We make drive components and sell them to builders of machine tools and robots. Their feed axes and robot joints need a permanent-magnet AC servo motor that bolts on directly, runs smoothly at slow feed and knows its position after a power cut. It needs no gearing or brake. We have our own lines and tooling, and will build 10,000 a year for many years.

The motor works near coolant spray and chips, in air of up to 40 °C. Cables arrive from different sides on different machines, so the fitter must be able to set their direction by hand. The customer's drive supplies power and reads position over a digital link that also carries 24 V.

| Need | Target or limit |
|---|---|
| Torque | 8 Nm at stall, 6.8 Nm at 3,000 rpm, 25 Nm peak |
| Top speed | withstands 6,000 rpm |
| Supply | 400 V three-phase drive; at most 5.5 A continuous, 20 A peak |
| Radial load | 1,400 N at the middle of the shaft end |
| Bearing life | 20,000 h at 3,000 rpm under that load |
| Position | absolute over 4,096 turns |
| Flange | 155 mm square, FF165's spigot 130 j6 x 3.5 mm, four 11 mm holes on its 165 mm circle |
| Flange face run-out | at most 0.10 mm |
| Shaft end | plain, 32 k6 x 58 mm, M12 centre hole |
| Plugs | six-pole M23 for power; RJ45 with 24 V contacts, 100 Mbit/s |
| Cable directions | power over at least 240°, signal over at least 160° |
| Protection | IP64 |
| Length behind flange | at most 210 mm |
| Height over everything | at most 220 mm |
| Mass | at most 11.5 kg |
| Factory cost | at most €330 |

## Design

**What the corners of the flange leave over**

6.8 Nm at 3,000 rpm is 6.8 × 314 = 2.14 kW, which is modest for a 155 mm flange. The awkward limit is at the corners. The mounting screws stand 82.5 mm from the axis and need room behind the flange for head and key, so the body may reach only about 73 mm there. On the flats it can go out to 77.5 mm.

The usual layout is a stator shrunk into an aluminium tube. With eight poles, half a magnet covers 14.6 mm of the bore. At 0.9 T in the gap, the 8.6 mm of yoke behind the slots next to the corners carries 14.6 × 0.9 / 8.6 = 1.5 T. A 4 mm tube wall would leave 4.6 mm and ask 2.9 T of it, more than the steel can carry. So I leave the tube out and let the lamination stack be the outer wall. That also saves a casting, its boring and a shrink fit, which the €330 asks for.

The body becomes five slices of one four-lobed section: front shield 35 mm, stack 40, rear shield 31, encoder housing 32 and a cover. Screws sit in the lobes' corners in two opposite pinwheels, one for the M6 tie screws through the stack and one for the M5 screws of the encoder housing.

**Torque without cogging**

Twelve slots with tooth coils would give short coil heads. Their winding factor is 0.866, though, and with eight poles they cog 24 times a turn. I take 36 slots with a single-layer chain winding. Its factor is 0.945, and it cogs 72 times a turn, once every 5°. Two rows of magnets staggered by 2.5°, half that step, cancel the main part of it.

The magnets are 3 mm NdFeB. The bore is 88 mm and the rotor 86.6 mm over its tape, so 0.7 mm is clear and 1 mm lies between magnet and steel: 1.22 × 3 / (3 + 1.05) gives the 0.9 T. Each phase has six coils of 46 turns of two 0.75 mm wires. I estimate 102 V per 1,000 rpm, still to be tested. That is 306 V at 3,000 rpm, inside the 400 V supply, and √3 × 102 / 104.7 = 1.69 Nm/A, so 8 Nm takes 4.7 A, or about 4.8 A with friction. At 1.0 ohm a phase, stall costs 3 × 4.8² × 1.0 = 69 W in cold copper. Peak torque should need about 18 A, as the steel saturates.

At 6,000 rpm an 11 g magnet pulls outward with 0.011 × 628² × 0.0415 = 180 N. Spread over its outer face of 505 mm² this is 0.36 MPa. If the glue did nothing, the 0.3 mm glass tape would see 0.36 × 43 / 0.3 = 52 MPa, of the several hundred that resin-bonded glass tape bears. The tape steps down onto aluminium end plates, where thin steel rings hold its edges.

**The shaft load and its bearings**

The rotor goes in from behind, so the 32 mm shaft end must pass through the front bearing, and 35 mm is the next standard bore. A 6207 is fixed in the front shield between a shoulder and a retaining ring; heat then moves the rear of the shaft and not the customer's coupling. The bearing centres are 71 mm apart and the load hangs 48.5 mm in front of the first, so the front bearing takes 1,400 × 119.5 / 71 = 2,360 N. With 27 kN of dynamic rating that is a basic life of about 8,400 h. A 6307 would reach some 18,000 h and still miss, for 4 mm more length and an 80 mm bore. I keep the 6207 until the buyer answers the question below, and report the shortfall.

At the rear a 6205 floats. Two nested wave washers, 1.2 mm compressed at 260 N/mm together, preload it with about 310 N. The shaft is C45, turned and ground. At the retaining ring's 33 mm groove the bending stress is 1,400 × 39.6 / 3,530 = 16 MPa before the notch. A sharp groove's notch factor of 4 makes it 64 MPa, and C45 bears some 250 MPa in rotating bending.

The bearings sit in two castings with the stack between them, so the stack must align them. Four plain-bored sheets at each end form a 140 mm seat, ground true to the stator bore and to the measured pilots of the stack's own two shields, with at most 0.02 mm of play. With that play the shaft can tilt by 0.02 mm over 71 mm, or 0.045 mm across the flange. The loosest H6/h6 fit, 0.05 mm, would make it 0.11, more than the 0.10 mm allowed. Stack and shields then stay together as a set. The model still notes plain H6/h6; the matched grinding must go into it before release.

A lip seal on the shaft would add friction, heat and a part. IP64 means dust and splashes, not a flange standing in oil, so the front bearing's own FKM seals close the motor.

**Castings, sheets and film**

At 10,000 a year the two shields, the housing and the cover are die-cast in A380 with 1° of draft outside and 2° on most cores. They carry 0.6 mm of stock where they are turned. Sand castings would need more machining. Laminations run at 720,000 a year for each main type, which suits progressive dies in 0.5 mm M400-50A. Slot liners are die-cut polyester film. The signal module's small case is die-cast zinc.

**Position, plugs and wires**

The encoder is a bought 58 mm optical multiturn unit, drawn into a 1:10 taper in the shaft's tail by an M5 screw. A slotted 0.6 mm spring plate stops its body from turning but gives way to run-out.

Both plugs stand on top, on 28 mm feet with four M3 screws. The M23 connector is bought and swivels through 270°. The signal module swivels through 180° on a hollow neck, between stops. I estimate that it slips at 1.3 Nm, while module and cable ask 0.4 Nm at 5 g. Its board reads encoder and winding temperature and sends both over the link. Three power leads leave behind the coil heads in slack loops and rise through a 14 mm hole; earth ends on a lug on the rear shield. The encoder's harness has a loop that takes up the module's turn.

**Putting it together**

The front bearing goes into its shield. The rotor, with the rear bearing already on, is pressed through it against a sleeve under the inner ring, so no force passes through balls. Stator, rear shield and tie screws follow, then the power connector, the encoder, the housing with its module, and the cover. For service, four M4 screws free the cover. An M10 x 1 screw run in against the loosened central screw forces the encoder off its taper.

**Check against the brief**

- Torque and current: 8 Nm at 4.8 A, 6.8 Nm at 3,000 rpm with 4.4 A, and 25 Nm at 18 A by estimate; to be tested, with the temperature rise in 40 °C air and smoothness at slow feed.
- 6,000 rpm: tape and magnets hold by calculation; spin test to come, as the front bearing's rubbing seals are near their usual limit of about 6,300 rpm. The winding then makes about 612 V, so the drive must weaken the field and protect its link if it trips.
- Radial load: met for shaft strength, 64 of some 250 MPa.
- Bearing life: missed on basic life, 8,400 h. Counting lubrication and cleanliness I estimate 40,000 h, to be tested. The grease must last 20,000 h too, which isn't worked out yet. A basic life of 20,000 h allows about 1,050 N. Question to the buyer, to be settled before release: may lubrication and cleanliness count toward the 20,000 h? If not, the front bearing needs 27 × ∛(20,000 / 8,400) = 36 kN, which costs length and a larger bore, and its seals must still stand 6,000 rpm. The model still has the 6207.
- Position: met, 4,096 turns.
- Flange, shaft end and plugs: met, 155 mm square, spigot 130 j6 x 3.5 mm, four 11 mm holes on 165 mm; 32 k6 x 58 mm with M12; six-pole M23, RJ45 with 24 V contacts; the 100 Mbit/s link is to be tested.
- Face run-out: to be tested. The matched pilots use at most 0.045 of 0.10 mm, which leaves 0.10 - 0.045 = 0.055 mm for the bearings, the stack's end faces and the turning of the shields.
- Cable directions: met singly, 270° for 240° and 180° for 160°. The two can't both stand at their far ends, where they would share one place; whether a machine needs that is to be asked of the buyer. Turned sideways, the signal socket stands about 1 mm outside the flange.
- IP64: to be tested. Without a lip seal the motor doesn't suit a flange flooded with oil.
- Length: met, 187.5 of 210 mm, with the signal socket to the rear.
- Height: met, 197 of 220 mm.
- Mass: met, 10.3 of 11.5 kg.
- Cost: not costed, so €330 isn't shown; parts, tooling and labour must be added up before release. The missing tube, the bearing's own seals, and the cast and stamped parts serve it.

design.py (build123d, millimetres) builds the pieces and their assembly, and ends with product, the parts list, where each made piece names the folder of its shop programs. Its other words: bodies: what moves as one, the first standing still; joins: how the copies of a body hold; joints: a tree, each at 0 in the pose drawn; holds_by: the pair that keeps a setting, or hand, or load; stops: copies that meet at the end of a range; cables: drawn only; order: each copy with the way it comes from, and how far; show: about six seconds of the product at work; stands: false if it is held, hung or bolted down; mounted: what a wall, door or bench holds; yearly: how many are made in a year; spec: the ratings, loads, sizes and flows of such a product; drives: what moves each axis. Part 1 of 3:

FILE: design.py
"""Permanent-magnet AC servo motor: 155 mm flange, 8 Nm, eight poles, multiturn encoder, signal module.

Pieces on the motor's axis have z along the shaft, pointing to its end, and y upward.
The module's and the connector's pieces have x along the shaft and z upward, from their seat.
"""

import functools
from math import cos, degrees, asin, radians, sin, sqrt, tan

from build123d import *


# Section of the body: four lobes with valleys for the mounting screws
HALF = 77.5
LOBE_HALF = 38.3
VALLEY = 51.5
LOBE_R, VALLEY_R = 4, 8
DRAFT, CORE_DRAFT = 1, 2
STOCK = 0.6

# Lengths of the five slices, and where each begins
FRONT_L, STACK_L, REAR_L, HOUSING_L, COVER_L = 35, 40, 31, 32, 39.5
STACK_AT = -FRONT_L
REAR_AT = STACK_AT - STACK_L
HOUSING_AT = REAR_AT - REAR_L
COVER_AT = HOUSING_AT - HOUSING_L
CORE_MID = STACK_AT - STACK_L / 2

# Screws in the lobes' corners: two opposite pinwheels
TIE_AT, TIE_HOLE, TIE_POCKET_R, TIE_POCKET = (70, 33), 6.6, 6, 9
TIE_CLEAR_L, TIE_THREAD = 14, 14.5
CASE_AT, CASE_HOLE, CASE_POCKET_R, CASE_POCKET = (71, -33.5), 5.5, 5.2, 8
CASE_THREAD = 13
COVER_HOLE, COVER_SINK, COVER_GRIP, COVER_THREAD = 4.5, 8, 7, 9

# A spring pin in one corner clocks both shields to the stack, and earths the stack by biting into every sheet
DOWEL_D, DOWEL_L, DOWEL_WALL, DOWEL_CORE, DOWEL_DEPTH = 6, 55, 0.75, 4.2, 12

# Flange: hole circle and 130 j6 spigot of IEC 60072 FF165, with holes for M10
FLANGE_T, FLANGE_DIAGONAL, FLANGE_R = 12, 186, 4
MOUNT_PCD, MOUNT_HOLE, SCOOP_R = 165, 11, 10.5
SPIGOT_D, SPIGOT_BORE, SPIGOT_H = 130, 121, 3.5
DISH_DEPTH, HUB_D, HUB_FACE = 6, 84, -0.5
FLANGE_FIELD, FLANGE_RIM, MOUNT_BOSS_R, MOUNT_BOSS_OUT = 7, 3.5, 10.3, 2.1  # the back is cored out round seats for M10 washers

# Inside of the shields
WALL, RIB_T, RIB_H = 4, 3, 3.5
ROOM_D = 135
WINDOW_NARROW, WINDOW_WIDE, WINDOW_TOP, FLANGE_WEB = 23.5, 27.5, 72.5, 4.5
SEAT_D, SEAT_H, SEAT_PLAY = 140, 1.8, 0.02  # H6/h6; both pilots' play together tilts the flange face by 0.045
FRONT_BAY, REAR_BAY, CASE_BAY, CASE_WINDOW = (58.5, 37, 5.5), (57, 36.5, 5.5), (57.5, 38, 4.8), 25
THREAD_RIB, UNDER_RIB, LEAD_IN, PAD = 6, 66.5, 0.5, 76.7

# Pilots centre the encoder housing on the rear shield, and the cover on the housing
PILOT_D, PILOT_BORE, PILOT_H, PILOT_PLAY, PILOT_ARC = 137, 133, 3, 0.1, 12
PILOT_SEAT_L = PILOT_H + 0.3

# Self-adhesive gaskets stick in recesses round the pilots, squeezed by a fifth, with room to spread at both edges, so that the screws clamp metal on metal
GASKET_T, GASKET_ROOM, GASKET_BORE = 1.5, 1.2, PILOT_D + 2
GASKET_RIM, GASKET_PLAY, GASKET_NOTCH = 1.5, 0.4, (65, 28)

# Bearings (bore, outside, width) and their DIN 472 and DIN 471 rings (groove, thickness, groove width)
# 1,400 N at mid shaft loads the 6207 with 2,360 N: at 3,000 rpm ISO 281 gives a basic life of 8,400 h, and sealed and greased (kappa 1, eC 0.6) a modified life of 40,000 h
FRONT_BEARING, FRONT_BEARING_AT, FRONT_SHOULDER_D, FRONT_SHOULDER_T = (35, 72, 17), -11, 65, 2.5
FRONT_BEARING_END = FRONT_BEARING_AT - FRONT_BEARING[2]
BORE_RING, SHAFT_RING = (75, 2.5, 2.65), (33, 1.5, 1.6)
SHIM_T, BORE_SHIM, SHAFT_SHIM, SHIM_PLAY = 0.5, (56, 72), (35, 45), 0.1  # DIN 988, picked to leave the fixed bearing no end float
RINGS_AT = FRONT_BEARING_AT + SHIM_T
BORE_GROOVE, SHAFT_GROOVE = ((RINGS_AT + thickness - width, RINGS_AT + thickness) for _, thickness, width in (BORE_RING, SHAFT_RING))
REAR_BEARING, REAR_BEARING_AT, REAR_HUB_D, REAR_SHOULDER_D = (25, 52, 15), -83, 62, 42
REAR_BEARING_END = REAR_BEARING_AT - REAR_BEARING[2]
REAR_HUB_FACE = REAR_BEARING_AT + 1 - REAR_AT
SEAT_FIT = 0.01  # H6
# Two nested wave washers of 130 N/mm each, 3.7 high together when free: 310 N at 860 MPa in their room, and 245 to 375 N over the stack's tolerance
WAVE_H, WAVE_T, WAVE_D, WAVE_BORE, WAVE_BITE = 2.5, 0.7, 51, 42, 0.2
REAR_SEAT_END = REAR_BEARING_END - WAVE_H - REAR_AT

# Cover
COVER_LOBE_L, COVER_BAND, CROWN_R, COVER_EDGE = 13, 102, 300, 2.5
COVER_WALL = 3.5

# Shaft: end 32 k6 x 58 to DIN 748, centre hole DIN 332 M12
SHAFT_D, SHAFT_L, SHAFT_CHAMFER = 32, 58, 1.2
CENTRE_THREAD, CENTRE_MOUTH, CENTRE_CLEAR, CENTRE_CLEAR_L = 28, 18, 13, 9.5
JOURNAL_FIT = 0.01  # k5 on the journals, k6 on the end
COLLAR_D, CORE_SEAT_D, CORE_FIT, REAR_SHOULDER, TAIL_D, TAIL_END = 44, 40, 0.06, 31, 22, -108
TAPER_D, TAPER, TAPER_L, TAPER_THREAD = 9.25, 0.1, 13, 25

# Stator
SHEET, END_SHEETS = 0.5, 4
STACK_SHEETS = round(STACK_L / SHEET)
CORE_SHEETS = STACK_SHEETS - 2 * END_SHEETS
CORE_L = CORE_SHEETS * SHEET
STACK_INSET = 0.3
BORE_D, SLOTS, TOOTH_W, SLOT_MOUTH, TIP_H, SLOT_END = 88, 36, 4.2, 2.2, 1, 62
SLOT_PITCH = 360 / SLOTS
SLOT_START = BORE_D / 2 + TIP_H
LINER_T, LINER_L = 0.25, 42
WEDGE_T, WEDGE_AT, WEDGE_LEG = 0.25, 46.3, 3.5  # a round cap that bears on both tooth tips; its legs lie inside the liner's

# Single-layer chain winding, drawn in phase by phase; each phase's coil heads form a tier of their own
# A slot holds one coil side, 46 turns of 2 x 0.75 wire: 92 x 0.834^2 in 92 mm2 is a fill of 70 %; 276 turns of 190 mm give 1.0 ohm and 102 V at 1,000 rpm
COILS = [(a + half, b + half) for half in (0, SLOTS // 2) for a, b in ((-4, 0), (1, 4), (5, 9))]
COIL_STRAIGHT, HEAD_FROM, HEAD_TO, HEAD_ROUND, HEAD_LAP = 21.5, 25.5, 38, 7, 4.6
HEAD_OUTER, TIER_T, SEPARATOR_T = 64.4, 6.1, 0.25
TIERS = [HEAD_OUTER - TIER_T / 2 - k * (TIER_T + SEPARATOR_T) for k in range(3)]
PHASES = (0, 120, 240)
COIL_TAPE_L, JUMPER_D = 11, 2.6
SENSOR_D, SENSOR_L, SENSOR_DEPTH, SENSOR_ANGLE, SENSOR_LEAD_D = 4, 12, 4.5, -20, 1.4

# Rotor
CORE_D, POLES, RELIEF_D, RELIEF_PCD = 80, 8, 11, 59
MAGNET_T, MAGNET_L, MAGNET_ARC, STAGGER, TAPE_T = 3, 17.7, 38, 2.5, 0.3
NIB_W, NIB_H, NIB_R = 4.7, 0.8, 0.3
NIB_ANGLES = [360 / POLES * (k + 0.5) - STAGGER / 2 for k in range(POLES)]
ROTOR_D = CORE_D + 2 * MAGNET_T
PLATE_T, PLATE_HUB_D, PLATE_HUB_L, PLATE_RIM_D, PLATE_RIM_BORE, PLATE_RIM_L = 2, 48, 5, 84.6, 80, 5
PLATE_GRIP = 5.5
PUTTY_R, PUTTY_TOP, PUTTY_ARC = 35, 4.3, 20
BAND_T, BAND_L, BAND_HOLE, BAND_FIT = 0.5, 3.2, 79, 0.25

# Encoder and its torque plate
ENCODER_D, ENCODER_L, ENCODER_SCREW_R, ENCODER_GRIP = 58, 42, 24, 38
FORCING_D, FORCING_L = 10, 9  # M10 x 1: a screw run in against the loosened central screw forces the encoder out of its taper
TORQUE_BOSS_R, TORQUE_BOSS_D, TORQUE_BOSS_H = 40, 9, 6
# Eight tangential links round a solid middle carry torque along their length: 12,000 Nm/rad, 1,800 Hz with the encoder's body; 350 N/mm radially
TORQUE_T, TORQUE_EAR, TORQUE_BORE, TORQUE_HORN = 0.6, 8, 18, 6
LINK_W, LINK_END, LINK_SLIT = 2, 24, 1.5
TORQUE_AT = HOUSING_AT - TORQUE_BOSS_H
ENCODER_AT = TORQUE_AT - TORQUE_T
SMALL_THREAD = 6.5
EARTH_AT, EARTH_BOSS_H, LUG_T, WASHER_T = (0, 44), 3, 0.8, 0.5
GROMMET_AT, GROMMET_HOLE = (-14, 48), 8

# Feet of the connector and the module: 28 mm flanges with four M3 on 22.6
FOOT, FOOT_SCREWS, FOOT_CORNER = 28, 22.6, 2.7
FOOT_RING, FOOT_CORD, FOOT_GROOVE = 18, 1.5, 1.15
POWER_X, POWER_Y = -90.5, 16
MODULE_X, MODULE_Y = -123.5, -15
CABLE_HOLE, BUSH_WALL, BUSH_L = 14, 0.7, 5.2
LEAD_D, LEAD_PITCH, HARNESS_D = 2.4, 2.6, 4

# Power connector, size 1 (M23 x 1)
POWER_SEAT, POWER_FOOT_H, POWER_NECK_D, POWER_AXIS = 4.5, 12, 23.5, 29.5
BARREL_D, BARREL_L, NOSE_D, NOSE_L = 24.5, 27, 23, 18
HEAD_SEAM = [(-BARREL_L - 1, POWER_AXIS), (-2, POWER_AXIS), (9, 17), (BARREL_D, 17)]
HEAD_SCREW_X, HEAD_POST_TOP, LEAD_WAY_X, LEAD_WAY_D, SWIVEL_RANGE = 7.5, 26, -1.5, 11, 270
BARREL_BORE, NOSE_BORE, NOSE_SPIGOT, NOSE_BEAD = 20, 18, 6, (21.6, 3, 1.5)
# Six-pole M23 power insert: seen on the pins, 1, 2, earth, 4 and 5 stand clockwise from the key, and 6 in the middle; 4 and 5 are a brake's, and idle
RING_PINS, U_PIN, V_PIN, EARTH_PIN, W_PIN = 5, 1, 2, 3, 6
# 2 mm contacts: 3.5 of air, 6.5 of creepage over the ribs and 8.5 through the chambers; earth leads
PIN_CIRCLE_R, PIN_D, PIN_TIP, CRIMP_D, CRIMP_FROM, CRIMP_TO = 5.5, 2, 15, 3, -3, 2
INSERT_FACE, INSERT_RIB_T, INSERT_RIB_H, EARTH_LEADS = 5, 1, 1.5, 1.5

# Signal module, heights from its seat
MODULE_W, MODULE_REAR, MODULE_SIDE_END, MODULE_NOSE, MODULE_NOSE_TOP = 26, -52.5, 7, 17.5, 13.5
MODULE_SEAT, BASE_Z, BASE_TOP, HOOD_TOP, HOOD_WALL = 3.5, 6.5, 10, 42.5, 2
LUG_L, LUG_TOP, FLUTE_R, HOOD_DRAFT = 6.5, 17.5, 3.5, 1.2
SOCKET_Z, COLLAR_W, COLLAR_L = 30.5, 20.5, 11.5
PEG_AT, PEG_D, PEG_H, FOOT_NOSE = (-19.5, -10.5), 3, 4, (17.3, 4)
# The collar's spigot passes the wall, is held behind it by a clip, and meets the fingers of the socket's screen
COLLAR_SPIGOT, COLLAR_BORE, COLLAR_GROOVE, COLLAR_CLIP = 3.4, 13, (14.7, 2.1, 0.55), (18.5, 16.5, 0.5)
BASE_FLOOR, BASE_WALL = 2, 2.8
BOARD_W, BOARD_REAR, BOARD_FRONT, BOARD_Z, BOARD_T = 20, -48.2, 8.5, 22, 1.6
BOARD_SCREW, POST_SCREW, POST_D, POST_THREAD = (-23.5, 6.5), (-23.5, -6.5), 5.2, 8
BUFFER_T, BUFFER_ROOM = 1.5, 1.2  # the hood seats on its rim; its post bears on the board through a rubber washer
POST_END = BOARD_Z + BOARD_T + BUFFER_ROOM
LUG_SCREWS = [(MODULE_REAR - LUG_L / 2 + 0.4, side * 8.5) for side in (-1, 1)]
JACK, JACK_AT, JACK_FINGER, WINDOW = (21, 16, 13.6), BOARD_REAR - 0.3, 0.24, (16, 15)
SOCKET_LEG, SOCKET_LEGS = 1.5, [(BOARD_REAR + 4.5, side * 7.5) for side in (-1, 1)]
HARNESS_PLUG_W, SENSOR_PLUG_W, PLUG_T, PLUG_L = 10.2, 4.2, 4, 8
HEADER_X, HEADER, BOARD_CORNER = 0, (12.6, 6.4, 4.5), 5.5

# The module turns on its neck against a tolerance ring, between stops; grooves are (diameter, from, width)
MODULE_RANGE, STOP_ARC, STOP_R, STOP_H, STOP_PLAY = 180, 40, (9.4, 11.6), 2.2, 0.2
NECK_D, NECK_BORE, NECK_PLAY, BASE_HUB_TOP, NECK_TOP = 17, 11.5, 0.06, 13.8, 17.1
FRICTION_GROOVE, SEAL_GROOVE, CLIP_GROOVE = (15.3, 7, 3.7), (14.7, 11.3, 2), (16.4, 14, 1.3)
# Five long waves stay elastic: 900 MPa, 104 N a crest, 0.8 Nm, and the O-ring adds 0.5; module and cable ask 0.4 Nm at 5 g
FRICTION_T, FRICTION_W, FRICTION_WAVES, FRICTION_SQUEEZE = 0.5, 3.5, 5, 0.08
CLIP_T, CLIP_W = 1.2, 1.75

# Labels
FILM, LABEL_R, TRIANGLE, DOT_D, RATING = 0.2, 1.5, 29, 19, (26, 52)


def turned(point, angle):
    """A point turned about the origin."""
    a = radians(angle)
    return (point[0] * cos(a) - point[1] * sin(a), point[0] * sin(a) + point[1] * cos(a))


def pinwheel(point):
    return [turned(point, 90 * k) for k in range(4)]


def flanks(point):
    """A point on each of the lobes' eight flanks."""
    return pinwheel(point) + pinwheel((point[0], -point[1]))


def foot_screws(x=0, y=0):
    return [(x + dx, y + dy) for dx, dy in pinwheel((FOOT_SCREWS / 2, FOOT_SCREWS / 2))]


def lean(depth, angle=DRAFT):
    return depth * tan(radians(angle))


def spun(profile):
    """The solid of revolution of (radius, z) points about z."""
    with BuildPart() as solid:
        with BuildSketch(Plane.XZ):
            Polygon(*profile, align=None)
        revolve(axis=Axis.Z)
    return solid.part


def pin(d, z0, z1, angle=CORE_DRAFT):
    """A drafted round, d across at z0 and widening toward z1."""
    return spun([(0, z0), (d / 2, z0), (d / 2 + lean(abs(z1 - z0), angle), z1), (0, z1)])


def drafted(sketch, z0, z1, angle, edge=0):
    """A sketch drawn out from z0 to z1, narrowing by the draft angle (widening, if that is negative), its far edge rounded."""
    way = 1 if z1 > z0 else -1
    with BuildPart() as prism:
        extrude(Plane.XY.offset(z0) * sketch, amount=abs(z1 - z0), dir=(0, 0, way))
        draft(prism.faces().filter_by(Plane.XY, reverse=True), Plane((0, 0, z0), z_dir=(0, 0, way)), angle)
        if edge:
            fillet(prism.faces().sort_by(Axis.Z)[-1 if way > 0 else 0].edges(), edge)
    return prism.part


def tap_drill_depth(thread, pitch):
    return thread + 3 * pitch


def tapped(d, pitch, thread):
    """A blind tapped hole from z = 0 down, with its drill's point."""
    core, depth = (d - pitch) / 2, tap_drill_depth(thread, pitch)
    return spun([(0, 1), (d / 2, 1), (d / 2, -thread), (core, -thread), (core, -depth), (0, -depth - core * tan(radians(20)))])


def lobes(inset=0.0):
    """The body's section."""
    with BuildSketch() as section:
        corners = [(HALF, -LOBE_HALF), (HALF, LOBE_HALF), (VALLEY, VALLEY)]
        Polygon(*[turned(p, 90 * k) for k in range(4) for p in corners], align=None)
        by_reach = section.vertices().sort_by_distance((0, 0, 0))
        fillet(by_reach[4:], LOBE_R)
        fillet(section.vertices().sort_by_distance((0, 0, 0))[:4], VALLEY_R)
        if inset:
            offset(amount=-inset)
    return section.sketch


def slice_blank(length):
    """A cast slice of the body with stock on its front face, drafted toward the rear."""
    return drafted(lobes(), STOCK, -length, DRAFT)


def lobed_room(windows, bay):
    """The hollow of a slice: round about the coil ends, with a bay in each flank and windows (lobe, from, to, reach) into the lobes."""
    with BuildSketch() as room:
        Circle(ROOM_D / 2)
        for lobe, start, end, reach in windows:
            with Locations(Rot(0, 0, 90 * lobe) * Pos(0, start)):
                RectangleRounded(reach, end - start, 3, align=Align.MIN)
        with Locations(*flanks(bay[:2])):
            Circle(bay[2])
        fillet([v for v in room.vertices() if abs(Vector(v).length - ROOM_D / 2) < 0.01], 1.5)
    return room.sketch


def windows(start, end, foot=None):
    """A window in each lobe. Under a foot that stands so far off the middle, ribs are left for its threads."""
    if foot is None:
        return [(lobe, start, end, WINDOW_TOP) for lobe in range(4)]
    low, high, half = -foot - FOOT_SCREWS / 2, -foot + FOOT_SCREWS / 2, THREAD_RIB / 2
    top = [(low + half, high - half), (high + half, end) if foot > 0 else (start, low - half)]
    return [*[(lobe, start, end, WINDOW_TOP) for lobe in (0, 2, 3)], *[(1, *span, WINDOW_TOP) for span in top]]


def ribs(z0, z1, inner):
    """Eight ribs from hub to wall."""
    with BuildSketch() as root:
        Rectangle(ROOM_D / 2 - inner + 3, RIB_T + 0.6)
    with BuildPart() as star:
        with Locations(*[Rot(0, 0, 90 * k + side * 25.5) * Pos((inner + ROOM_D / 2) / 2, 0) for k in range(4) for side in (-1, 1)]):
            add(drafted(root.sketch, z0, z1, 3))
    return star.part


def corner_pockets(at, r, floor, end):
    """Open pockets for screw heads in one corner of each lobe."""
    side, reach = 1 if at[1] > 0 else -1, 14
    with BuildSketch() as outline:
        RectangleRounded(2 * reach, 2 * reach, r)
    with BuildPart() as pockets:
        with Locations(*pinwheel((at[0] + reach - r, at[1] + side * (reach - r)))):
            add(drafted(outline.sketch, floor, end, -3))
    return pockets.part


def pilot_cut(face, way, d, height):
    """What the lathe takes off a joint face that looks along way, and off the pilot that stands on it."""
    r, inner = d / 2, PILOT_BORE / 2 - 1
    steps = [(100, 0), (r, 0), (r, height - LEAD_IN), (r - LEAD_IN, height), (inner, height), (inner, height + 2), (100, height + 2)]
    return spun([(x, face + way * h) for x, h in steps])


def seat_cut(face, way):
    return pilot_cut(face, way, SEAT_D - SEAT_PLAY, SEAT_H)


def pilot_seat():
    """What the lathe takes off a front face: the rim round the gasket, and the seat for a pilot."""
    r = (PILOT_D + PILOT_PLAY) / 2
    return spun([(0, 2), (100, 2), (100, 0), (r + LEAD_IN + GASKET_ROOM, 0), (r, -GASKET_ROOM - LEAD_IN), (r, -PILOT_SEAT_L), (0, -PILOT_SEAT_L)])


def sector(inner, outer, start, end):
    """A part of a ring, between two angles."""
    ends = (start, (start + end) / 2, end)
    with BuildSketch() as part:
        with BuildLine():
            for r in (inner, outer):
                ThreePointArc(*[turned((r, 0), a) for a in ends])
            for a in ends[::2]:
                Line(turned((inner, 0), a), turned((outer, 0), a))
        make_face()
    return part.sketch


def drilled(d, depth):
    """A blind hole from z = 0 down, with its drill's point."""
    return spun([(0, 1), (d / 2, 1), (d / 2, -depth), (0, -depth - d / 2 * tan(radians(20)))])


def seat_blank(face, way):
    r = SEAT_D / 2 + STOCK
    return spun([(0, face), (r + 0.2, face), (r, face + way * (SEAT_H + STOCK)), (0, face + way * (SEAT_H + STOCK))])


def top_plane(y, z):
    """The milled seat of a foot on a slice, z upward out of it."""
    return Plane((y, PAD, z), x_dir=(1, 0, 0), z_dir=(0, 1, 0))


MOUNT_HOLES = pinwheel(turned((MOUNT_PCD / 2, 0), 45))


@functools.cache
def front_shield_casting():
    floor, hub_end, bore = -DISH_DEPTH - WALL, FRONT_BEARING_END - FRONT_SHOULDER_T, FRONT_BEARING[1] / 2
    with BuildSketch() as flange:
        Rectangle(2 * HALF, 2 * HALF)
        Rectangle(FLANGE_DIAGONAL, FLANGE_DIAGONAL, rotation=45, mode=Mode.INTERSECT)
        fillet(flange.vertices(), FLANGE_R)
    with BuildSketch() as field:
        offset(flange.sketch, amount=-FLANGE_RIM)
        with PolarLocations(MOUNT_PCD / 2 + MOUNT_BOSS_OUT, 4, 45):
            Circle(MOUNT_BOSS_R, mode=Mode.SUBTRACT)
    with BuildPart() as plate:
        add(drafted(flange.sketch, STOCK, -FLANGE_T, DRAFT))
        add(drafted(field.sketch, -FLANGE_T, -FLANGE_FIELD, 4), mode=Mode.SUBTRACT)
    with BuildPart() as casting:
        add(slice_blank(FRONT_L + STOCK))
        with Locations(*MOUNT_HOLES):
            add(pin(2 * SCOOP_R, -FLANGE_FIELD, -FRONT_L - 1, 1.5), mode=Mode.SUBTRACT)
        add(plate.part)
        add(spun([(0, 0), (SPIGOT_D / 2 + STOCK + 0.2, 0), (SPIGOT_D / 2 + STOCK, SPIGOT_H + STOCK), (0, SPIGOT_H + STOCK)]))
        add(seat_blank(-FRONT_L, -1))
        rim = -FRONT_L - SEAT_H - STOCK
        add(drafted(lobed_room(windows(-WINDOW_WIDE, WINDOW_WIDE - 1), FRONT_BAY), rim, -FLANGE_WEB, CORE_DRAFT, 0.8), mode=Mode.SUBTRACT)
        add(spun([(0, -1), (SPIGOT_BORE / 2 + 2.5, -1), (SPIGOT_BORE / 2 + 2, -DISH_DEPTH), (SPIGOT_BORE / 2 - 1.5, floor), (0, floor)]))
        add(spun([(0, floor), (HUB_D / 2 + 1.5, floor), (HUB_D / 2, floor - 1.5), (HUB_D / 2 - 0.7, hub_end), (0, hub_end)]))
        add(ribs(-FLANGE_WEB, floor - RIB_H, HUB_D / 2))
        # the dish between spigot and hub, and the cored bearing bore
        dish = SPIGOT_BORE / 2 - STOCK
        add(spun([(0, 5), (dish + 0.3, 5), (dish, -2), (dish - 1.2, -DISH_DEPTH + 1.2), (dish - 3, -DISH_DEPTH), (HUB_D / 2 + 3.5, -DISH_DEPTH), (HUB_D / 2, HUB_FACE), (HUB_D / 2 - 0.4, HUB_FACE + STOCK),
                  (bore - 0.3, HUB_FACE + STOCK), (bore - 1.1, FRONT_BEARING_END + STOCK), (FRONT_SHOULDER_D / 2 - 0.4, FRONT_BEARING_END + STOCK), (FRONT_SHOULDER_D / 2 - 0.7, hub_end), (0, hub_end)]), mode=Mode.SUBTRACT)
        with Locations(*MOUNT_HOLES):
            add(pin(MOUNT_HOLE - 1.6, STOCK, -FLANGE_T), mode=Mode.SUBTRACT)
        with Locations(*pinwheel(CASE_AT)[1:]):
            add(pin(5, -FLANGE_WEB, -FRONT_L - STOCK), mode=Mode.SUBTRACT)
        with Locations(CASE_AT):
            add(pin(DOWEL_CORE, -FLANGE_WEB, -FRONT_L - STOCK, 1.3), mode=Mode.SUBTRACT)
        with Locations(*pinwheel(TIE_AT)):
            add(pin(TIE_HOLE, -FRONT_L + TIE_CLEAR_L, -FRONT_L - STOCK), mode=Mode.SUBTRACT)
            add(pin(3.8, -FRONT_L + TIE_CLEAR_L + TIE_THREAD, -FRONT_L + TIE_CLEAR_L), mode=Mode.SUBTRACT)
    return casting.part


def make_front_shield():
    spigot, bore, (groove_end, groove_top) = SPIGOT_D / 2, (FRONT_BEARING[1] + SEAT_FIT) / 2, BORE_GROOVE
    with BuildPart() as shield:
        add(front_shield_casting())
        add(spun([(100, 0), (spigot, 0), (spigot, SPIGOT_H - LEAD_IN), (spigot - LEAD_IN, SPIGOT_H), (SPIGOT_BORE / 2, SPIGOT_H), (SPIGOT_BORE / 2, HUB_FACE), (bore + LEAD_IN, HUB_FACE), (bore, HUB_FACE - LEAD_IN),
                  (bore, groove_top), (BORE_RING[0] / 2, groove_top), (BORE_RING[0] / 2, groove_end), (bore, groove_end), (bore, FRONT_BEARING_END),
                  (FRONT_SHOULDER_D / 2, FRONT_BEARING_END), (FRONT_SHOULDER_D / 2, -FRONT_L), (0, -FRONT_L), (0, 6), (100, 6)]), mode=Mode.SUBTRACT)
        add(seat_cut(-FRONT_L, -1), mode=Mode.SUBTRACT)
        with Locations(*MOUNT_HOLES):
            Cylinder(MOUNT_HOLE / 2, 2 * FLANGE_T + 1, mode=Mode.SUBTRACT)
        with Locations(*[Location((x, y, -FRONT_L + TIE_CLEAR_L), (180, 0, 0)) for x, y in pinwheel(TIE_AT)]):
            add(tapped(6, 1, TIE_THREAD), mode=Mode.SUBTRACT)
        with Locations(Location((*CASE_AT, -FRONT_L), (180, 0, 0))):
            add(drilled(DOWEL_D, DOWEL_DEPTH), mode=Mode.SUBTRACT)
    return shield.part


@functools.cache
def rear_shield_casting():
    web, bore, rim = -REAR_L + WALL, REAR_BEARING[1] / 2, SEAT_H + STOCK
    with BuildPart() as casting:
        add(slice_blank(REAR_L + STOCK))
        add(pin(PILOT_D + 2 * STOCK, -REAR_L - PILOT_H - STOCK, -REAR_L, 3))
        add(pin(PILOT_BORE - 1, -REAR_L, -REAR_L - PILOT_H - 1, 5), mode=Mode.SUBTRACT)
        add(seat_blank(0, 1))
        under_rib = (1, -WINDOW_WIDE - 2, -WINDOW_NARROW + 5, UNDER_RIB)
        add(drafted(lobed_room([*windows(-WINDOW_WIDE, WINDOW_NARROW, POWER_Y), under_rib], REAR_BAY), rim, web, CORE_DRAFT, 0.8), mode=Mode.SUBTRACT)
        hub = REAR_HUB_D / 2
        add(spun([(0, web), (hub + 1.7, web), (hub + 0.2, web + 1.5), (hub - 0.5, REAR_HUB_FACE + STOCK), (0, REAR_HUB_FACE + STOCK)]))
        add(ribs(web - 1, web + RIB_H, hub))
        with Locations(EARTH_AT):
            add(pin(8.5, -REAR_L - EARTH_BOSS_H, -REAR_L, 3))
        with PolarLocations(TORQUE_BOSS_R, 2):
            add(pin(TORQUE_BOSS_D, -REAR_L - TORQUE_BOSS_H - STOCK, -REAR_L, 3))
        add(spun([(0, 0), (bore - 0.1, 0), (bore - 1, REAR_SEAT_END + STOCK), (REAR_SHOULDER_D / 2 + 0.3, REAR_SEAT_END + STOCK), (REAR_SHOULDER_D / 2, -REAR_L), (0, -REAR_L)]), mode=Mode.SUBTRACT)
        add(corner_pockets(TIE_AT, TIE_POCKET_R, -REAR_L + TIE_POCKET, -REAR_L - STOCK), mode=Mode.SUBTRACT)
        with Locations(*pinwheel(TIE_AT)):
            add(pin(TIE_HOLE, -REAR_L + TIE_POCKET, STOCK), mode=Mode.SUBTRACT)
        for corner, d in zip(pinwheel(CASE_AT), (DOWEL_CORE, *[CASE_HOLE] * 3)):
            with Locations(corner):
                add(pin(d, -REAR_L + CASE_THREAD, STOCK), mode=Mode.SUBTRACT)
                add(pin(3.1, -REAR_L + CASE_THREAD, -REAR_L - STOCK), mode=Mode.SUBTRACT)
        with Locations(GROMMET_AT):
            add(pin(GROMMET_HOLE, -REAR_L, web + 0.5, 3), mode=Mode.SUBTRACT)
    return casting.part


def make_rear_shield():
    bore, seat = (REAR_BEARING[1] + SEAT_FIT) / 2, top_plane(POWER_Y, POWER_X - REAR_AT)
    with BuildPart() as shield:
        add(rear_shield_casting())
        add(seat_cut(0, 1), mode=Mode.SUBTRACT)
        add(pilot_cut(-REAR_L, -1, PILOT_D, PILOT_H), mode=Mode.SUBTRACT)
        with Locations(CASE_AT):
            add(drilled(DOWEL_D, REAR_L - CASE_THREAD), mode=Mode.SUBTRACT)
        add(spun([(0, 0), (REAR_HUB_D / 2, 0), (REAR_HUB_D / 2, REAR_HUB_FACE), (bore + LEAD_IN, REAR_HUB_FACE), (bore, REAR_HUB_FACE - LEAD_IN), (bore, REAR_SEAT_END), (0, REAR_SEAT_END)]), mode=Mode.SUBTRACT)
        with Locations(*[(x, y, -REAR_L) for x, y in pinwheel(CASE_AT)]):
            Cylinder(5 / 2, 2 * CASE_THREAD, mode=Mode.SUBTRACT)
        with Locations(*[Location((side * TORQUE_BOSS_R, 0, -REAR_L - TORQUE_BOSS_H), (180, 0, 0)) for side in (-1, 1)]):
            Cylinder(TORQUE_BOSS_D / 2 + 1, 1, align=(Align.CENTER, Align.CENTER, Align.MIN), mode=Mode.SUBTRACT)
            add(tapped(3, 0.5, SMALL_THREAD), mode=Mode.SUBTRACT)
        with Locations((*EARTH_AT, -REAR_L)):
            Cylinder(4 / 2, 2 * WALL, mode=Mode.SUBTRACT)
        # seat of the power connector
        with Locations(seat):
            Box(FOOT + 2, 2 * REAR_L, 2, align=(Align.CENTER, Align.CENTER, Align.MIN), mode=Mode.SUBTRACT)
            Cylinder(CABLE_HOLE / 2, 32, mode=Mode.SUBTRACT)
            with Locations(*foot_screws()):
                add(tapped(3, 0.5, SMALL_THREAD), mode=Mode.SUBTRACT)
    return shield.part


def rounded_outline(corners):
    with BuildSketch() as outline:
        Polygon(*[c[:2] for c in corners], align=None)
        for x, y, r in corners:
            fillet(outline.vertices().sort_by_distance((x, y, 0))[0], r)
    return outline.sketch


def gasket_corners(play):
    """The outline inside a slice's rim, notched round the screws, as (x, y, radius)."""
    inset, slope = GASKET_RIM + play, (VALLEY - LOBE_HALF) / (HALF - VALLEY)
    x, y, drop = GASKET_NOTCH[0] - play, GASKET_NOTCH[1] - play, inset * sqrt(1 + slope**2)
    half = [(HALF - inset, y, 1.5), (x, y, 5 + play), (x, LOBE_HALF + slope * (HALF - x) - drop, 1.5)]
    valley = VALLEY - drop / (1 + slope)
    lobe = [*[(u, -v, r) for u, v, r in reversed(half)], *half, (valley, valley, VALLEY_R)]
    return [(*turned((u, v), 90 * k), r) for k in range(4) for u, v, r in lobe]


def gasket_recess():
    return drafted(rounded_outline(gasket_corners(0)), STOCK, -GASKET_ROOM, 4)


def case_room(foot=None):
    under_rib = [] if foot is None else [(1, WINDOW_NARROW - 8, WINDOW_NARROW + 3, UNDER_RIB)]
    return lobed_room(windows(-CASE_WINDOW, CASE_WINDOW, foot) + under_rib, CASE_BAY)


@functools.cache
def housing_room():
    return drafted(case_room(MODULE_Y), STOCK, -HOUSING_L - STOCK, CORE_DRAFT)


@functools.cache
def encoder_housing_casting():
    with BuildPart() as casting:
        add(slice_blank(HOUSING_L + STOCK))
        add(housing_room(), mode=Mode.SUBTRACT)
        # the cover's pilot stands in the four valleys
        with PolarLocations(0, 4, 45):
            add(drafted(sector(PILOT_BORE / 2, PILOT_D / 2 + STOCK + 0.2, -PILOT_ARC / 2, PILOT_ARC / 2), -HOUSING_L - STOCK, -HOUSING_L - STOCK - PILOT_H, 4))
        add(gasket_recess(), mode=Mode.SUBTRACT)
        add(corner_pockets(CASE_AT, CASE_POCKET_R, -HOUSING_L + CASE_POCKET, -HOUSING_L - STOCK), mode=Mode.SUBTRACT)
        with Locations(*pinwheel(CASE_AT)):
            add(pin(CASE_HOLE, -HOUSING_L + CASE_POCKET, STOCK), mode=Mode.SUBTRACT)
        with Locations(*pinwheel(TIE_AT)):
            add(pin(CASE_HOLE, -HOUSING_L + COVER_THREAD, STOCK, 2.5), mode=Mode.SUBTRACT)
            add(pin(2.5, -HOUSING_L + COVER_THREAD, -HOUSING_L - STOCK, 1.8), mode=Mode.SUBTRACT)
    return casting.part


def make_encoder_housing():
    with BuildPart() as housing:
        add(encoder_housing_casting())
        add([pilot_seat(), pilot_cut(-HOUSING_L, -1, PILOT_D, PILOT_H)], mode=Mode.SUBTRACT)
        with Locations(*[(x, y, -HOUSING_L) for x, y in pinwheel(TIE_AT)]):
            Cylinder(4 / 2, 2 * COVER_THREAD, mode=Mode.SUBTRACT)
        # seat of the signal module
        with Locations(top_plane(MODULE_Y, MODULE_X - HOUSING_AT)):
            Box(FOOT + 2, 2 * HOUSING_L, 2, align=(Align.CENTER, Align.CENTER, Align.MIN), mode=Mode.SUBTRACT)
            Cylinder(CABLE_HOLE / 2, 32, mode=Mode.SUBTRACT)
            with Locations(*foot_screws()):
                add(tapped(3, 0.5, SMALL_THREAD), mode=Mode.SUBTRACT)
    return housing.part


def crown(apex, radius):
    """All that lies in front of the cover's arched back."""
    ends = apex + radius - sqrt(radius**2 - 100**2)
    with BuildPart() as arch:
        with BuildSketch(Plane.YZ):
            with BuildLine():
                ThreePointArc((-100, ends), (0, apex), (100, ends))
                Polyline((100, ends), (100, 20), (-100, 20), (-100, ends))
            make_face()
        extrude(amount=100, both=True)
    return arch.part


@functools.cache
def cover_casting():
    with BuildSketch() as outline:
        add(lobes())
        Rectangle(COVER_BAND, 200, mode=Mode.INTERSECT)
        fillet([v for v in outline.vertices() if abs(abs(v.X) - COVER_BAND / 2) < 0.01], LOBE_R)
    with BuildPart() as band:
        add(drafted(outline.sketch, STOCK, -COVER_L - 1, DRAFT))
        add(crown(-COVER_L, CROWN_R), mode=Mode.INTERSECT)
        fillet(band.faces().sort_by(Axis.Z)[0].outer_wire().edges(), COVER_EDGE)
    with BuildSketch() as between:
        Rectangle(COVER_BAND - 2 * COVER_WALL, 200)
    with BuildPart() as hollow:
        add(drafted(between.sketch, STOCK, -COVER_L, CORE_DRAFT))
        add(crown(-COVER_L + COVER_WALL, CROWN_R - COVER_WALL), mode=Mode.INTERSECT)
        with Locations((0, 0, COVER_WALL - COVER_LOBE_L)):
            Box(200, 200, COVER_LOBE_L, align=(Align.CENTER, Align.CENTER, Align.MIN))
        add(drafted(case_room(), STOCK, -COVER_L, CORE_DRAFT), mode=Mode.INTERSECT)
    with BuildPart() as casting:
        add(slice_blank(COVER_LOBE_L))
        add(band.part)
        add(hollow.part, mode=Mode.SUBTRACT)
        add(gasket_recess(), mode=Mode.SUBTRACT)
        with Locations(*pinwheel(TIE_AT)):
            add(pin(COVER_HOLE, -COVER_GRIP, STOCK, 3), mode=Mode.SUBTRACT)
            add(pin(COVER_SINK, -COVER_GRIP, -COVER_L), mode=Mode.SUBTRACT)
        for x, y in pinwheel(CASE_AT):
            with Locations((x, y)):
                add(pin(CASE_HOLE, -27 if abs(y) > abs(x) else -COVER_LOBE_L + COVER_WALL, STOCK), mode=Mode.SUBTRACT)
    return casting.part


def make_cover():
    with BuildPart() as cover:
        add(cover_casting())
        add(pilot_seat(), mode=Mode.SUBTRACT)
    return cover.part


def make_gasket():
    with BuildPart() as gasket:
        with BuildSketch():
            add(rounded_outline(gasket_corners(GASKET_PLAY)))
            Circle(GASKET_BORE / 2, mode=Mode.SUBTRACT)
        extrude(amount=GASKET_T)
    return gasket.part


def shaft_outline():
    """The shaft's outside as (radius, z), from its end to its tail."""
    end, front, rear = (SHAFT_D + JOURNAL_FIT) / 2, (FRONT_BEARING[0] + JOURNAL_FIT) / 2, (REAR_BEARING[0] + JOURNAL_FIT) / 2
    seat, seat_end, (groove_end, groove) = (CORE_SEAT_D + CORE_FIT) / 2, CORE_L / 2 + PLATE_HUB_L, SHAFT_GROOVE
    return [(end - SHAFT_CHAMFER, SHAFT_L), (end, SHAFT_L - SHAFT_CHAMFER), (end, 0), (front - LEAD_IN, 0), (front, -LEAD_IN),
            (front, groove), (SHAFT_RING[0] / 2, groove), (SHAFT_RING[0] / 2, groove_end), (front, groove_end), (front, FRONT_BEARING_END),
            (COLLAR_D / 2, FRONT_BEARING_END), (COLLAR_D / 2, CORE_MID + seat_end), (seat, CORE_MID + seat_end), (seat, CORE_MID - seat_end), (seat - LEAD_IN, CORE_MID - seat_end - 1),
            (REAR_SHOULDER / 2, CORE_MID - seat_end - 1), (REAR_SHOULDER / 2, REAR_BEARING_AT), (rear, REAR_BEARING_AT), (rear, REAR_BEARING_END), (rear - LEAD_IN, REAR_BEARING_END - 1),
            (TAIL_D / 2, REAR_BEARING_END - 1), (TAIL_D / 2, TAIL_END + LEAD_IN), (TAIL_D / 2 - LEAD_IN, TAIL_END)]


def make_shaft():
    with BuildPart() as shaft:
        add(spun([(0, SHAFT_L), *shaft_outline(), (0, TAIL_END)]))
        with Locations((0, 0, SHAFT_L)):
            add(tapped(12, 1.75, CENTRE_THREAD), mode=Mode.SUBTRACT)
            cone = (CENTRE_MOUTH - CENTRE_CLEAR) / 2 / tan(radians(30))
            add(spun([(0, 0), (CENTRE_MOUTH / 2, 0), (CENTRE_CLEAR / 2, -cone), (CENTRE_CLEAR / 2, -CENTRE_CLEAR_L), (0, -CENTRE_CLEAR_L - CENTRE_CLEAR / 2 * tan(radians(20)))]), mode=Mode.SUBTRACT)
        # 1:10 taper and M5 thread for the encoder
        with Locations(Location((0, 0, TAIL_END), (180, 0, 0))):
            add(tapped(5, 0.8, TAPER_THREAD), mode=Mode.SUBTRACT)
            add(spun([(0, 0), (TAPER_D / 2, 0), ((TAPER_D - TAPER * TAPER_L) / 2, -TAPER_L), (0, -TAPER_L)]), mode=Mode.SUBTRACT)
    return shaft.part


def foot_blank(profile, seat):
    """A square foot under a turned cone, with four screw seats and an O-ring groove below."""
    with BuildPart() as foot:
        with BuildSketch():
            RectangleRounded(FOOT, FOOT, FOOT_CORNER)
        extrude(amount=20, taper=1.5)
        add(spun(profile), mode=Mode.INTERSECT)
        with Locations(*foot_screws()):
            add(pin(6.4, seat, 20, 3), mode=Mode.SUBTRACT)
            add(pin(3.4, seat, 0, 3), mode=Mode.SUBTRACT)
        inner, outer = FOOT_RING / 2 - 0.2, FOOT_RING / 2 + FOOT_CORD + 0.5
        add(spun([(inner, 0), (inner + 0.1, FOOT_GROOVE), (outer - 0.1, FOOT_GROOVE), (outer, 0)]), mode=Mode.SUBTRACT)
    return foot.part


def make_connector_foot():
    with BuildPart() as foot:
        add(foot_blank([(0, 0), (20, 0), (20, POWER_SEAT), (17.5, POWER_SEAT), (13.6, 9), (13.2, 11), (12.3, POWER_FOOT_H), (0, POWER_FOOT_H)], POWER_SEAT))
        with Locations((-14, 0, POWER_SEAT + 1)):
            Box(4, 5, 8.5, align=(Align.CENTER, Align.CENTER, Align.MIN))
        add(spun([(0, 0), (CABLE_HOLE / 2, 0), (CABLE_HOLE / 2, 3), (9.5, 3), (9.5, 5), (8.5, 5), (8.5, POWER_FOOT_H), (0, POWER_FOOT_H)]), mode=Mode.SUBTRACT)
        # the track of the swivel's stop
        with BuildSketch(Plane.XZ.rotated((0, 0, 10))):
            with Locations((9.25, 8)):
                Rectangle(2.5, 2.2)
        revolve(axis=-Axis.Z, revolution_arc=SWIVEL_RANGE + 20, mode=Mode.SUBTRACT)
    return foot.part


@functools.cache
def connector_elbow():
    """Neck and head as one, before the seam parts them."""
    r, top, (bead, bead_at, bead_w) = BARREL_D / 2, BARREL_D / 2 - 0.5, NOSE_BEAD
    mouth = Plane((-BARREL_L, 0, POWER_AXIS), x_dir=(0, 1, 0), z_dir=(1, 0, 0))
    with BuildPart() as elbow:
        with BuildSketch(mouth):
            Circle(r)
        extrude(amount=BARREL_L + r + 1)
        chamfer(elbow.edges().sort_by(Axis.X)[0], 0.8)
        # latch pads on both sides
        with BuildSketch(Plane.XZ):
            with Locations((-11.5, POWER_AXIS)):
                Ellipse(4.5, 8.5)
        extrude(amount=r + 0.6, both=True)
        with BuildSketch(Plane.XY.offset(POWER_FOOT_H)):
            Circle(r + 0.75)
            Rectangle(BARREL_L, 40, align=(Align.MAX, Align.CENTER))
        extrude(amount=POWER_AXIS + top - POWER_FOOT_H, mode=Mode.INTERSECT)
        add(spun([(0, 3.05), (9.45, 3.05), (9.45, 4.95), (8.45, 4.95), (8.45, POWER_FOOT_H), (POWER_NECK_D / 2, POWER_FOOT_H), (POWER_NECK_D / 2, POWER_AXIS), (0, POWER_AXIS)]))
        with BuildSketch(mouth):
            Circle(BARREL_BORE / 2)
        extrude(amount=BARREL_L + 3.5, mode=Mode.SUBTRACT)
        with BuildSketch(mouth.offset(bead_at)):
            Circle(bead / 2)
        extrude(amount=bead_w, mode=Mode.SUBTRACT)
        with Locations((LEAD_WAY_X, 0)):
            Cylinder(LEAD_WAY_D / 2, 2 * POWER_AXIS, mode=Mode.SUBTRACT)
    return elbow.part


def above_the_seam():
    with BuildPart() as room:
        with BuildSketch(Plane.XZ):
            Polygon(*HEAD_SEAM, (HEAD_SEAM[-1][0], 2 * POWER_AXIS), (HEAD_SEAM[0][0], 2 * POWER_AXIS), align=None)
        extrude(amount=BARREL_D, both=True)
    return room.part


def make_connector_neck():
    """The neck with the barrel's lower half: an open trough, into which the wired nose is laid."""
    with BuildPart() as neck:
        add(connector_elbow())
        add(above_the_seam(), mode=Mode.SUBTRACT)
        with BuildSketch(Plane.XZ.rotated((0, 0, 10))):
            with Locations((9.2, 8)):
                Rectangle(2.4, 2)
        revolve(axis=-Axis.Z, revolution_arc=20)
        # a post carries the head
        with Locations((HEAD_SCREW_X, 0, HEAD_POST_TOP)):
            Cylinder(2.9, HEAD_POST_TOP - POWER_FOOT_H, align=(Align.CENTER, Align.CENTER, Align.MAX))
            add(tapped(3, 0.5, SMALL_THREAD), mode=Mode.SUBTRACT)
    return neck.part


def make_connector_head():
    """The cap that closes the trough."""
    with BuildPart() as head:
        add(connector_elbow())
        add(above_the_seam(), mode=Mode.INTERSECT)
        with Locations((HEAD_SCREW_X, 0, POWER_AXIS + BARREL_D / 2 - 0.5)):
            CounterSinkHole(1.6, 3.36, counter_sink_angle=90)
        with Locations((HEAD_SCREW_X, 0, HEAD_POST_TOP)):
            Cylinder(2.95, HEAD_POST_TOP, align=(Align.CENTER, Align.CENTER, Align.MAX), mode=Mode.SUBTRACT)
    return head.part


def make_connector_nose():
    """Threaded M23 x 1, along z from the barrel's mouth, with a groove for the plug's seal and a bead that the barrel holds."""
    r, bore, spigot, (bead, bead_at, bead_w) = NOSE_D / 2, NOSE_BORE / 2, BARREL_BORE / 2, NOSE_BEAD
    ridges = [p for k in range(2, 11) for p in ((r - 0.5, k), (r, k + 0.4), (r, k + 0.6))]
    behind = [(spigot, -NOSE_SPIGOT), (spigot, -bead_at - bead_w), (bead / 2, -bead_at - bead_w), (bead / 2, -bead_at), (spigot, -bead_at), (spigot, 2)]
    with BuildPart() as nose:
        add(spun([(bore, -NOSE_SPIGOT), *behind, *ridges, (r - 0.5, 11), (r - 0.5, NOSE_L - 0.5), (r - 1, NOSE_L), (bore, NOSE_L)]))
    return nose.part


PINS = [*[(*turned((0, PIN_CIRCLE_R), -360 / RING_PINS * (k + 0.5)), EARTH_LEADS * (k + 1 == EARTH_PIN)) for k in range(RING_PINS)], (0, 0, 0)]


def make_connector_insert():
    r = NOSE_BORE / 2
    with BuildPart() as insert:
        add(spun([(0, -NOSE_SPIGOT), (r, -NOSE_SPIGOT), (r, NOSE_L - 1), (r - 1, NOSE_L - 1), (r - 1, INSERT_FACE), (0, INSERT_FACE)]))
        with Locations((0, r - 1.4, INSERT_FACE)):
            Box(2, 1.6, NOSE_L - 1 - INSERT_FACE, align=(Align.CENTER, Align.CENTER, Align.MIN))
        # ribs between the contacts, and a chamber round each crimp
        with BuildSketch(Plane.XY.offset(INSERT_FACE)):
            with PolarLocations(0, RING_PINS, 90):
                Rectangle(r - 0.5, INSERT_RIB_T, align=(Align.MIN, Align.CENTER))
            Circle((PIN_CIRCLE_R + INSERT_RIB_T) / 2)
            Circle((PIN_CIRCLE_R - INSERT_RIB_T) / 2, mode=Mode.SUBTRACT)
        extrude(amount=INSERT_RIB_H)
        with Locations(*PINS):
            add(spun([(0, -NOSE_L), (CRIMP_D / 2, -NOSE_L), (CRIMP_D / 2, CRIMP_TO), (PIN_D / 2, CRIMP_TO), (PIN_D / 2, PIN_TIP), (0, PIN_TIP)]), mode=Mode.SUBTRACT)
    return insert.part


def make_connector_pin():
    with BuildPart() as contact:
        add(spun([(0, CRIMP_FROM), (CRIMP_D / 2, CRIMP_FROM), (CRIMP_D / 2, CRIMP_TO), (PIN_D / 2, CRIMP_TO), (PIN_D / 2, PIN_TIP - 1), (PIN_D / 4, PIN_TIP), (0, PIN_TIP)]))
    return contact.part


def stop_sector(sweep, play):
    """The base's stop lug; with a sweep and play, its track in the foot."""
    return drafted(sector(STOP_R[0] - play, STOP_R[1] + play, -STOP_ARC / 2, sweep + STOP_ARC / 2), BASE_Z, BASE_Z - STOP_H - play, 4)

@functools.cache
def module_foot_casting():
    with BuildPart() as casting:
        add(foot_blank([(0, 0), (20, 0), (20, MODULE_SEAT), (17.5, MODULE_SEAT), (12.8, BASE_Z - 0.5), (12.7, BASE_Z), (0, BASE_Z)], MODULE_SEAT))
        with BuildSketch():
            with Locations((FOOT_NOSE[0], 0)):
                RectangleRounded(FOOT_NOSE[0] - FOOT / 2 + 1.5, FOOT_NOSE[1], 0.8, align=(Align.MAX, Align.CENTER))
        extrude(amount=MODULE_SEAT, taper=2)
        add(pin(NECK_D + 0.5, NECK_TOP, BASE_Z, DRAFT))
        add(pin(NECK_BORE, NECK_TOP, 0), mode=Mode.SUBTRACT)
        add(stop_sector(MODULE_RANGE, STOP_PLAY), mode=Mode.SUBTRACT)
    return casting.part


NECK_GROOVES = (FRICTION_GROOVE, SEAL_GROOVE, CLIP_GROOVE)


def make_module_foot():
    r = (NECK_D - NECK_PLAY) / 2
    grooves = [p for d, z, width in NECK_GROOVES for p in ((r, z), (d / 2, z), (d / 2, z + width), (r, z + width))]
    with BuildPart() as foot:
        add(module_foot_casting())
        add(spun([(12, BASE_Z), (r, BASE_Z), *grooves, (r, NECK_TOP - 0.4), (r - 0.4, NECK_TOP), (12, NECK_TOP)]), mode=Mode.SUBTRACT)
    return foot.part


def make_tolerance_ring():
    """A split, corrugated strip, drawn with its waves a little into the hub's bore."""
    root = FRICTION_GROOVE[0] / 2
    rise = NECK_D / 2 + FRICTION_SQUEEZE - FRICTION_T - root
    sides = [[turned((root + t + rise * (1 - cos(radians(a))) / 2, 0), a / FRICTION_WAVES) for a in range(15, 360 * FRICTION_WAVES, 30)] for t in (0, FRICTION_T)]
    with BuildPart() as ring:
        with BuildSketch():
            with BuildLine():
                for side in sides:
                    Spline(*side)
                for end in (0, -1):
                    Line(sides[0][end], sides[1][end])
            make_face()
        extrude(amount=FRICTION_W)
    return ring.part


def make_snap_ring():
    with BuildPart() as ring:
        with BuildSketch():
            Circle(CLIP_GROOVE[0] / 2 + CLIP_W)
            Circle(CLIP_GROOVE[0] / 2, mode=Mode.SUBTRACT)
            Rectangle(NECK_D, 2.5, align=(Align.MIN, Align.CENTER), mode=Mode.SUBTRACT)
        extrude(amount=CLIP_T)
    return ring.part


def module_plan(z, rear=MODULE_REAR):
    """The module's outline at a height: straight sides, and a round nose that leans back toward the top."""
    rise = max(z - BASE_TOP, 0)
    y, x0 = MODULE_W / 2 - lean(abs(z - BASE_TOP)), rear + lean(abs(z - BASE_TOP))
    share = rise / (HOOD_TOP - BASE_TOP)
    nose = MODULE_NOSE - (MODULE_NOSE - MODULE_NOSE_TOP) * (0.25 * share + 0.75 * share**2) - lean(max(BASE_TOP - z, 0))
    with BuildSketch(Plane.XY.offset(z)) as plan:
        with BuildLine():
            Polyline((MODULE_SIDE_END, y), (x0, y), (x0, -y), (MODULE_SIDE_END, -y))
            EllipticalCenterArc((MODULE_SIDE_END, 0), nose - MODULE_SIDE_END, y, start_angle=-90, arc_size=180)
        make_face()
        fillet(plan.vertices().group_by(Axis.X)[0], 1.5)
    return plan.sketch


def flutes(z0, z1):
    """Two hollows in the nose, over the foot's front screws."""
    with BuildPart() as hollows:
        with Locations(*[p for p in foot_screws() if p[0] > 0]):
            add(pin(2 * FLUTE_R, z0, z1, 1.2))
    return hollows.part


def module_room(inset=0.0):
    half = MODULE_W / 2 - HOOD_WALL - inset
    with BuildSketch() as room:
        Circle(half)
        Rectangle(-MODULE_REAR - HOOD_WALL - inset, 2 * half, align=(Align.MAX, Align.CENTER))
        fillet(room.vertices().group_by(Axis.X)[0], 1)
    return room.sketch


@functools.cache
def module_base_casting():
    floor, mouth = BASE_Z + BASE_FLOOR, NECK_D / 2 + LEAD_IN
    with BuildSketch() as pocket:
        add(module_room(BASE_WALL))
        Circle(NECK_D / 2 + 2.2, mode=Mode.SUBTRACT)
        fillet(pocket.vertices().group_by(Axis.X)[-1], 0.8)
    with BuildPart() as casting:
        loft([module_plan(z, MODULE_REAR - LUG_L) for z in (BASE_Z, BASE_TOP)], ruled=True)
        add(flutes(BASE_TOP, BASE_Z), mode=Mode.SUBTRACT)
        # a wall inside the hood forms the hub and carries the overhang
        add(drafted(module_room(0.15), BASE_TOP, BASE_HUB_TOP, 1.5))
        add(drafted(pocket.sketch, BASE_HUB_TOP, floor, 2.5), mode=Mode.SUBTRACT)
        with Locations(BOARD_SCREW, POST_SCREW):
            add(pin(POST_D, BOARD_Z, floor, 1.5))
        with Locations((BOARD_REAR + 3, 0)):
            add(pin(3, BOARD_Z, floor, 1.5))
        add(stop_sector(0, 0))
        with Locations(PEG_AT):
            add(pin(PEG_D, BASE_Z - PEG_H, BASE_Z))
        add(pin(NECK_D - 1.2, BASE_HUB_TOP, BASE_Z, 2.5), mode=Mode.SUBTRACT)
        add(spun([(0, BASE_Z), (mouth, BASE_Z), (mouth - 1.5, BASE_Z + 1.5), (0, BASE_Z + 1.5)]), mode=Mode.SUBTRACT)
    return casting.part


def make_module_base():
    with BuildPart() as base:
        add(module_base_casting())
        Cylinder(NECK_D / 2, 2 * BOARD_Z, mode=Mode.SUBTRACT)
        with Locations(POST_SCREW, *LUG_SCREWS):
            Cylinder(1.45, 2 * HOOD_TOP, mode=Mode.SUBTRACT)
        with Locations((*BOARD_SCREW, BOARD_Z)):
            add(tapped(2.5, 0.45, SMALL_THREAD), mode=Mode.SUBTRACT)
    return base.part


def socket_window():
    """The hood's window for the signal socket, drafted toward the rear."""
    with BuildPart() as window:
        with BuildSketch(Plane.YZ.offset(MODULE_REAR + HOOD_WALL + 1)):
            with Locations((0, SOCKET_Z)):
                RectangleRounded(*WINDOW, 1.5)
        extrude(amount=-HOOD_WALL - 1, taper=-3)
    return window.part


@functools.cache
def module_hood_casting():
    roof = HOOD_TOP - HOOD_WALL
    with BuildPart() as casting:
        loft([module_plan(z) for z in (BASE_TOP, (BASE_TOP + HOOD_TOP) / 2, HOOD_TOP)])
        fillet(casting.faces().sort_by(Axis.Z)[-1].edges(), 1)
        add(flutes(BASE_TOP, HOOD_TOP + 1), mode=Mode.SUBTRACT)
        with BuildSketch(Plane.XY.offset(BASE_TOP)):
            with Locations((MODULE_REAR - LUG_L, 0)):
                RectangleRounded(LUG_L + 1.5, MODULE_W - 0.4, 1.5, align=(Align.MIN, Align.CENTER))
        extrude(amount=LUG_TOP - BASE_TOP, taper=2)
        add(drafted(module_room(), BASE_TOP, roof, HOOD_DRAFT, 0.3), mode=Mode.SUBTRACT)
        with BuildSketch(mode=Mode.PRIVATE) as post:
            with Locations(POST_SCREW):
                Circle(POST_D / 2)
                Rectangle(POST_D, MODULE_W / 2 - HOOD_WALL + POST_SCREW[1], align=(Align.CENTER, Align.MAX))
        add(drafted(post.sketch, POST_END, roof + 0.5, -1.5))
        # sunken name panel
        with BuildSketch(Plane.XY.offset(HOOD_TOP)):
            with Locations((-22, 0)):
                RectangleRounded(34, 10, 1)
        extrude(amount=-0.4, taper=10, mode=Mode.SUBTRACT)
        add(socket_window(), mode=Mode.SUBTRACT)
    return casting.part


def make_module_hood():
    with BuildPart() as hood:
        add(module_hood_casting())
        with Locations(*[Location((x, y, BASE_TOP), (180, 0, 0)) for x, y in LUG_SCREWS]):
            Cylinder(1.25, 2 * (LUG_TOP - BASE_TOP), mode=Mode.SUBTRACT)
        with Locations(Location((*POST_SCREW, POST_END), (180, 0, 0))):
            add(tapped(2.5, 0.45, POST_THREAD), mode=Mode.SUBTRACT)
    return hood.part


def make_socket_collar():
    """The sealing collar of the RJ45 socket, along z from the hood's wall."""
    with BuildPart() as collar:
        with BuildSketch():
            RectangleRounded(COLLAR_W, COLLAR_W + 0.5, 4)
        extrude(amount=COLLAR_L, taper=1)
        fillet(collar.faces().sort_by(Axis.Z)[-1].edges(), 1.2)
        with Locations(*[(side * COLLAR_W / 2, 0, 5.5) for side in (-1, 1)]):
            Box(2, 3.5, 2.5)
        with BuildSketch():
            RectangleRounded(WINDOW[0] - 0.1, WINDOW[1] - 0.1, 1.5)
        extrude(amount=-COLLAR_SPIGOT)
        with BuildSketch(Plane.XY.offset(-COLLAR_GROOVE[1])):
            Rectangle(COLLAR_W, COLLAR_W)
            Rectangle(COLLAR_GROOVE[0], COLLAR_W, mode=Mode.SUBTRACT)
        extrude(amount=-COLLAR_GROOVE[2], mode=Mode.SUBTRACT)
        with BuildSketch(Plane.XY.offset(-COLLAR_SPIGOT)):
            RectangleRounded(COLLAR_BORE, COLLAR_BORE, 1)
        extrude(amount=COLLAR_L + COLLAR_SPIGOT, mode=Mode.SUBTRACT)
        with BuildSketch(Plane.XY.offset(1.5)):
            RectangleRounded(COLLAR_W - 3.5, COLLAR_W - 3, 2.5)
        extrude(amount=COLLAR_L, mode=Mode.SUBTRACT)
    return collar.part


def make_collar_clip():
    """A horseshoe that slides up the collar's two grooves, behind the hood's wall."""
    width, height, thickness = COLLAR_CLIP
    with BuildPart() as clip:
        with BuildSketch():
            with Locations((0, -WINDOW[1] / 2 - 2)):
                RectangleRounded(width, height, 1, align=(Align.CENTER, Align.MIN))
            with Locations((0, -WINDOW[1] / 2)):
                Rectangle(COLLAR_GROOVE[0], height, align=(Align.CENTER, Align.MIN), mode=Mode.SUBTRACT)
        extrude(amount=-thickness)
    return clip.part


def triangle_corners():
    return [turned((TRIANGLE / sqrt(3), 0), 120 * k) for k in range(3)]


def make_warning_label():
    with BuildPart() as label:
        with BuildSketch() as film:
            Polygon(*triangle_corners(), align=None)
            fillet(film.vertices(), LABEL_R)
        extrude(amount=FILM)
    return label.part


def make_rating_label():
    with BuildPart() as label:
        with BuildSketch():
            RectangleRounded(*RATING, LABEL_R)
        extrude(amount=FILM)
    return label.part


def make_marker_dot():
    with BuildPart() as label:
        with BuildSketch():
            Circle(DOT_D / 2)
        extrude(amount=FILM)
    return label.part


def slot_half(r, inset=0.0):
    """Half the width of a slot between parallel-sided teeth."""
    a = radians(SLOT_PITCH / 2)
    return r * tan(a) - (TOOTH_W / 2 + inset) / cos(a)


def slot_corners(start, inset=0.0):
    """A round-bottomed slot along +x: where a flank begins, where it meets the round, and the round's radius."""
    a = radians(SLOT_PITCH / 2)
    radius = SLOT_END * sin(a) - TOOTH_W / 2 - inset
    return (start, slot_half(start, inset)), (SLOT_END - radius * sin(a), radius * cos(a)), radius


def slot_room(start, inset=0.0):
    (x0, y0), (x1, y1), radius = slot_corners(start, inset)
    with BuildSketch() as room:
        with BuildLine():
            Polyline((x1, y1), (x0, y0), (x0, -y0), (x1, -y1))
            ThreePointArc((x1, -y1), (SLOT_END + radius, 0), (x1, y1))
        make_face()
    return room.sketch
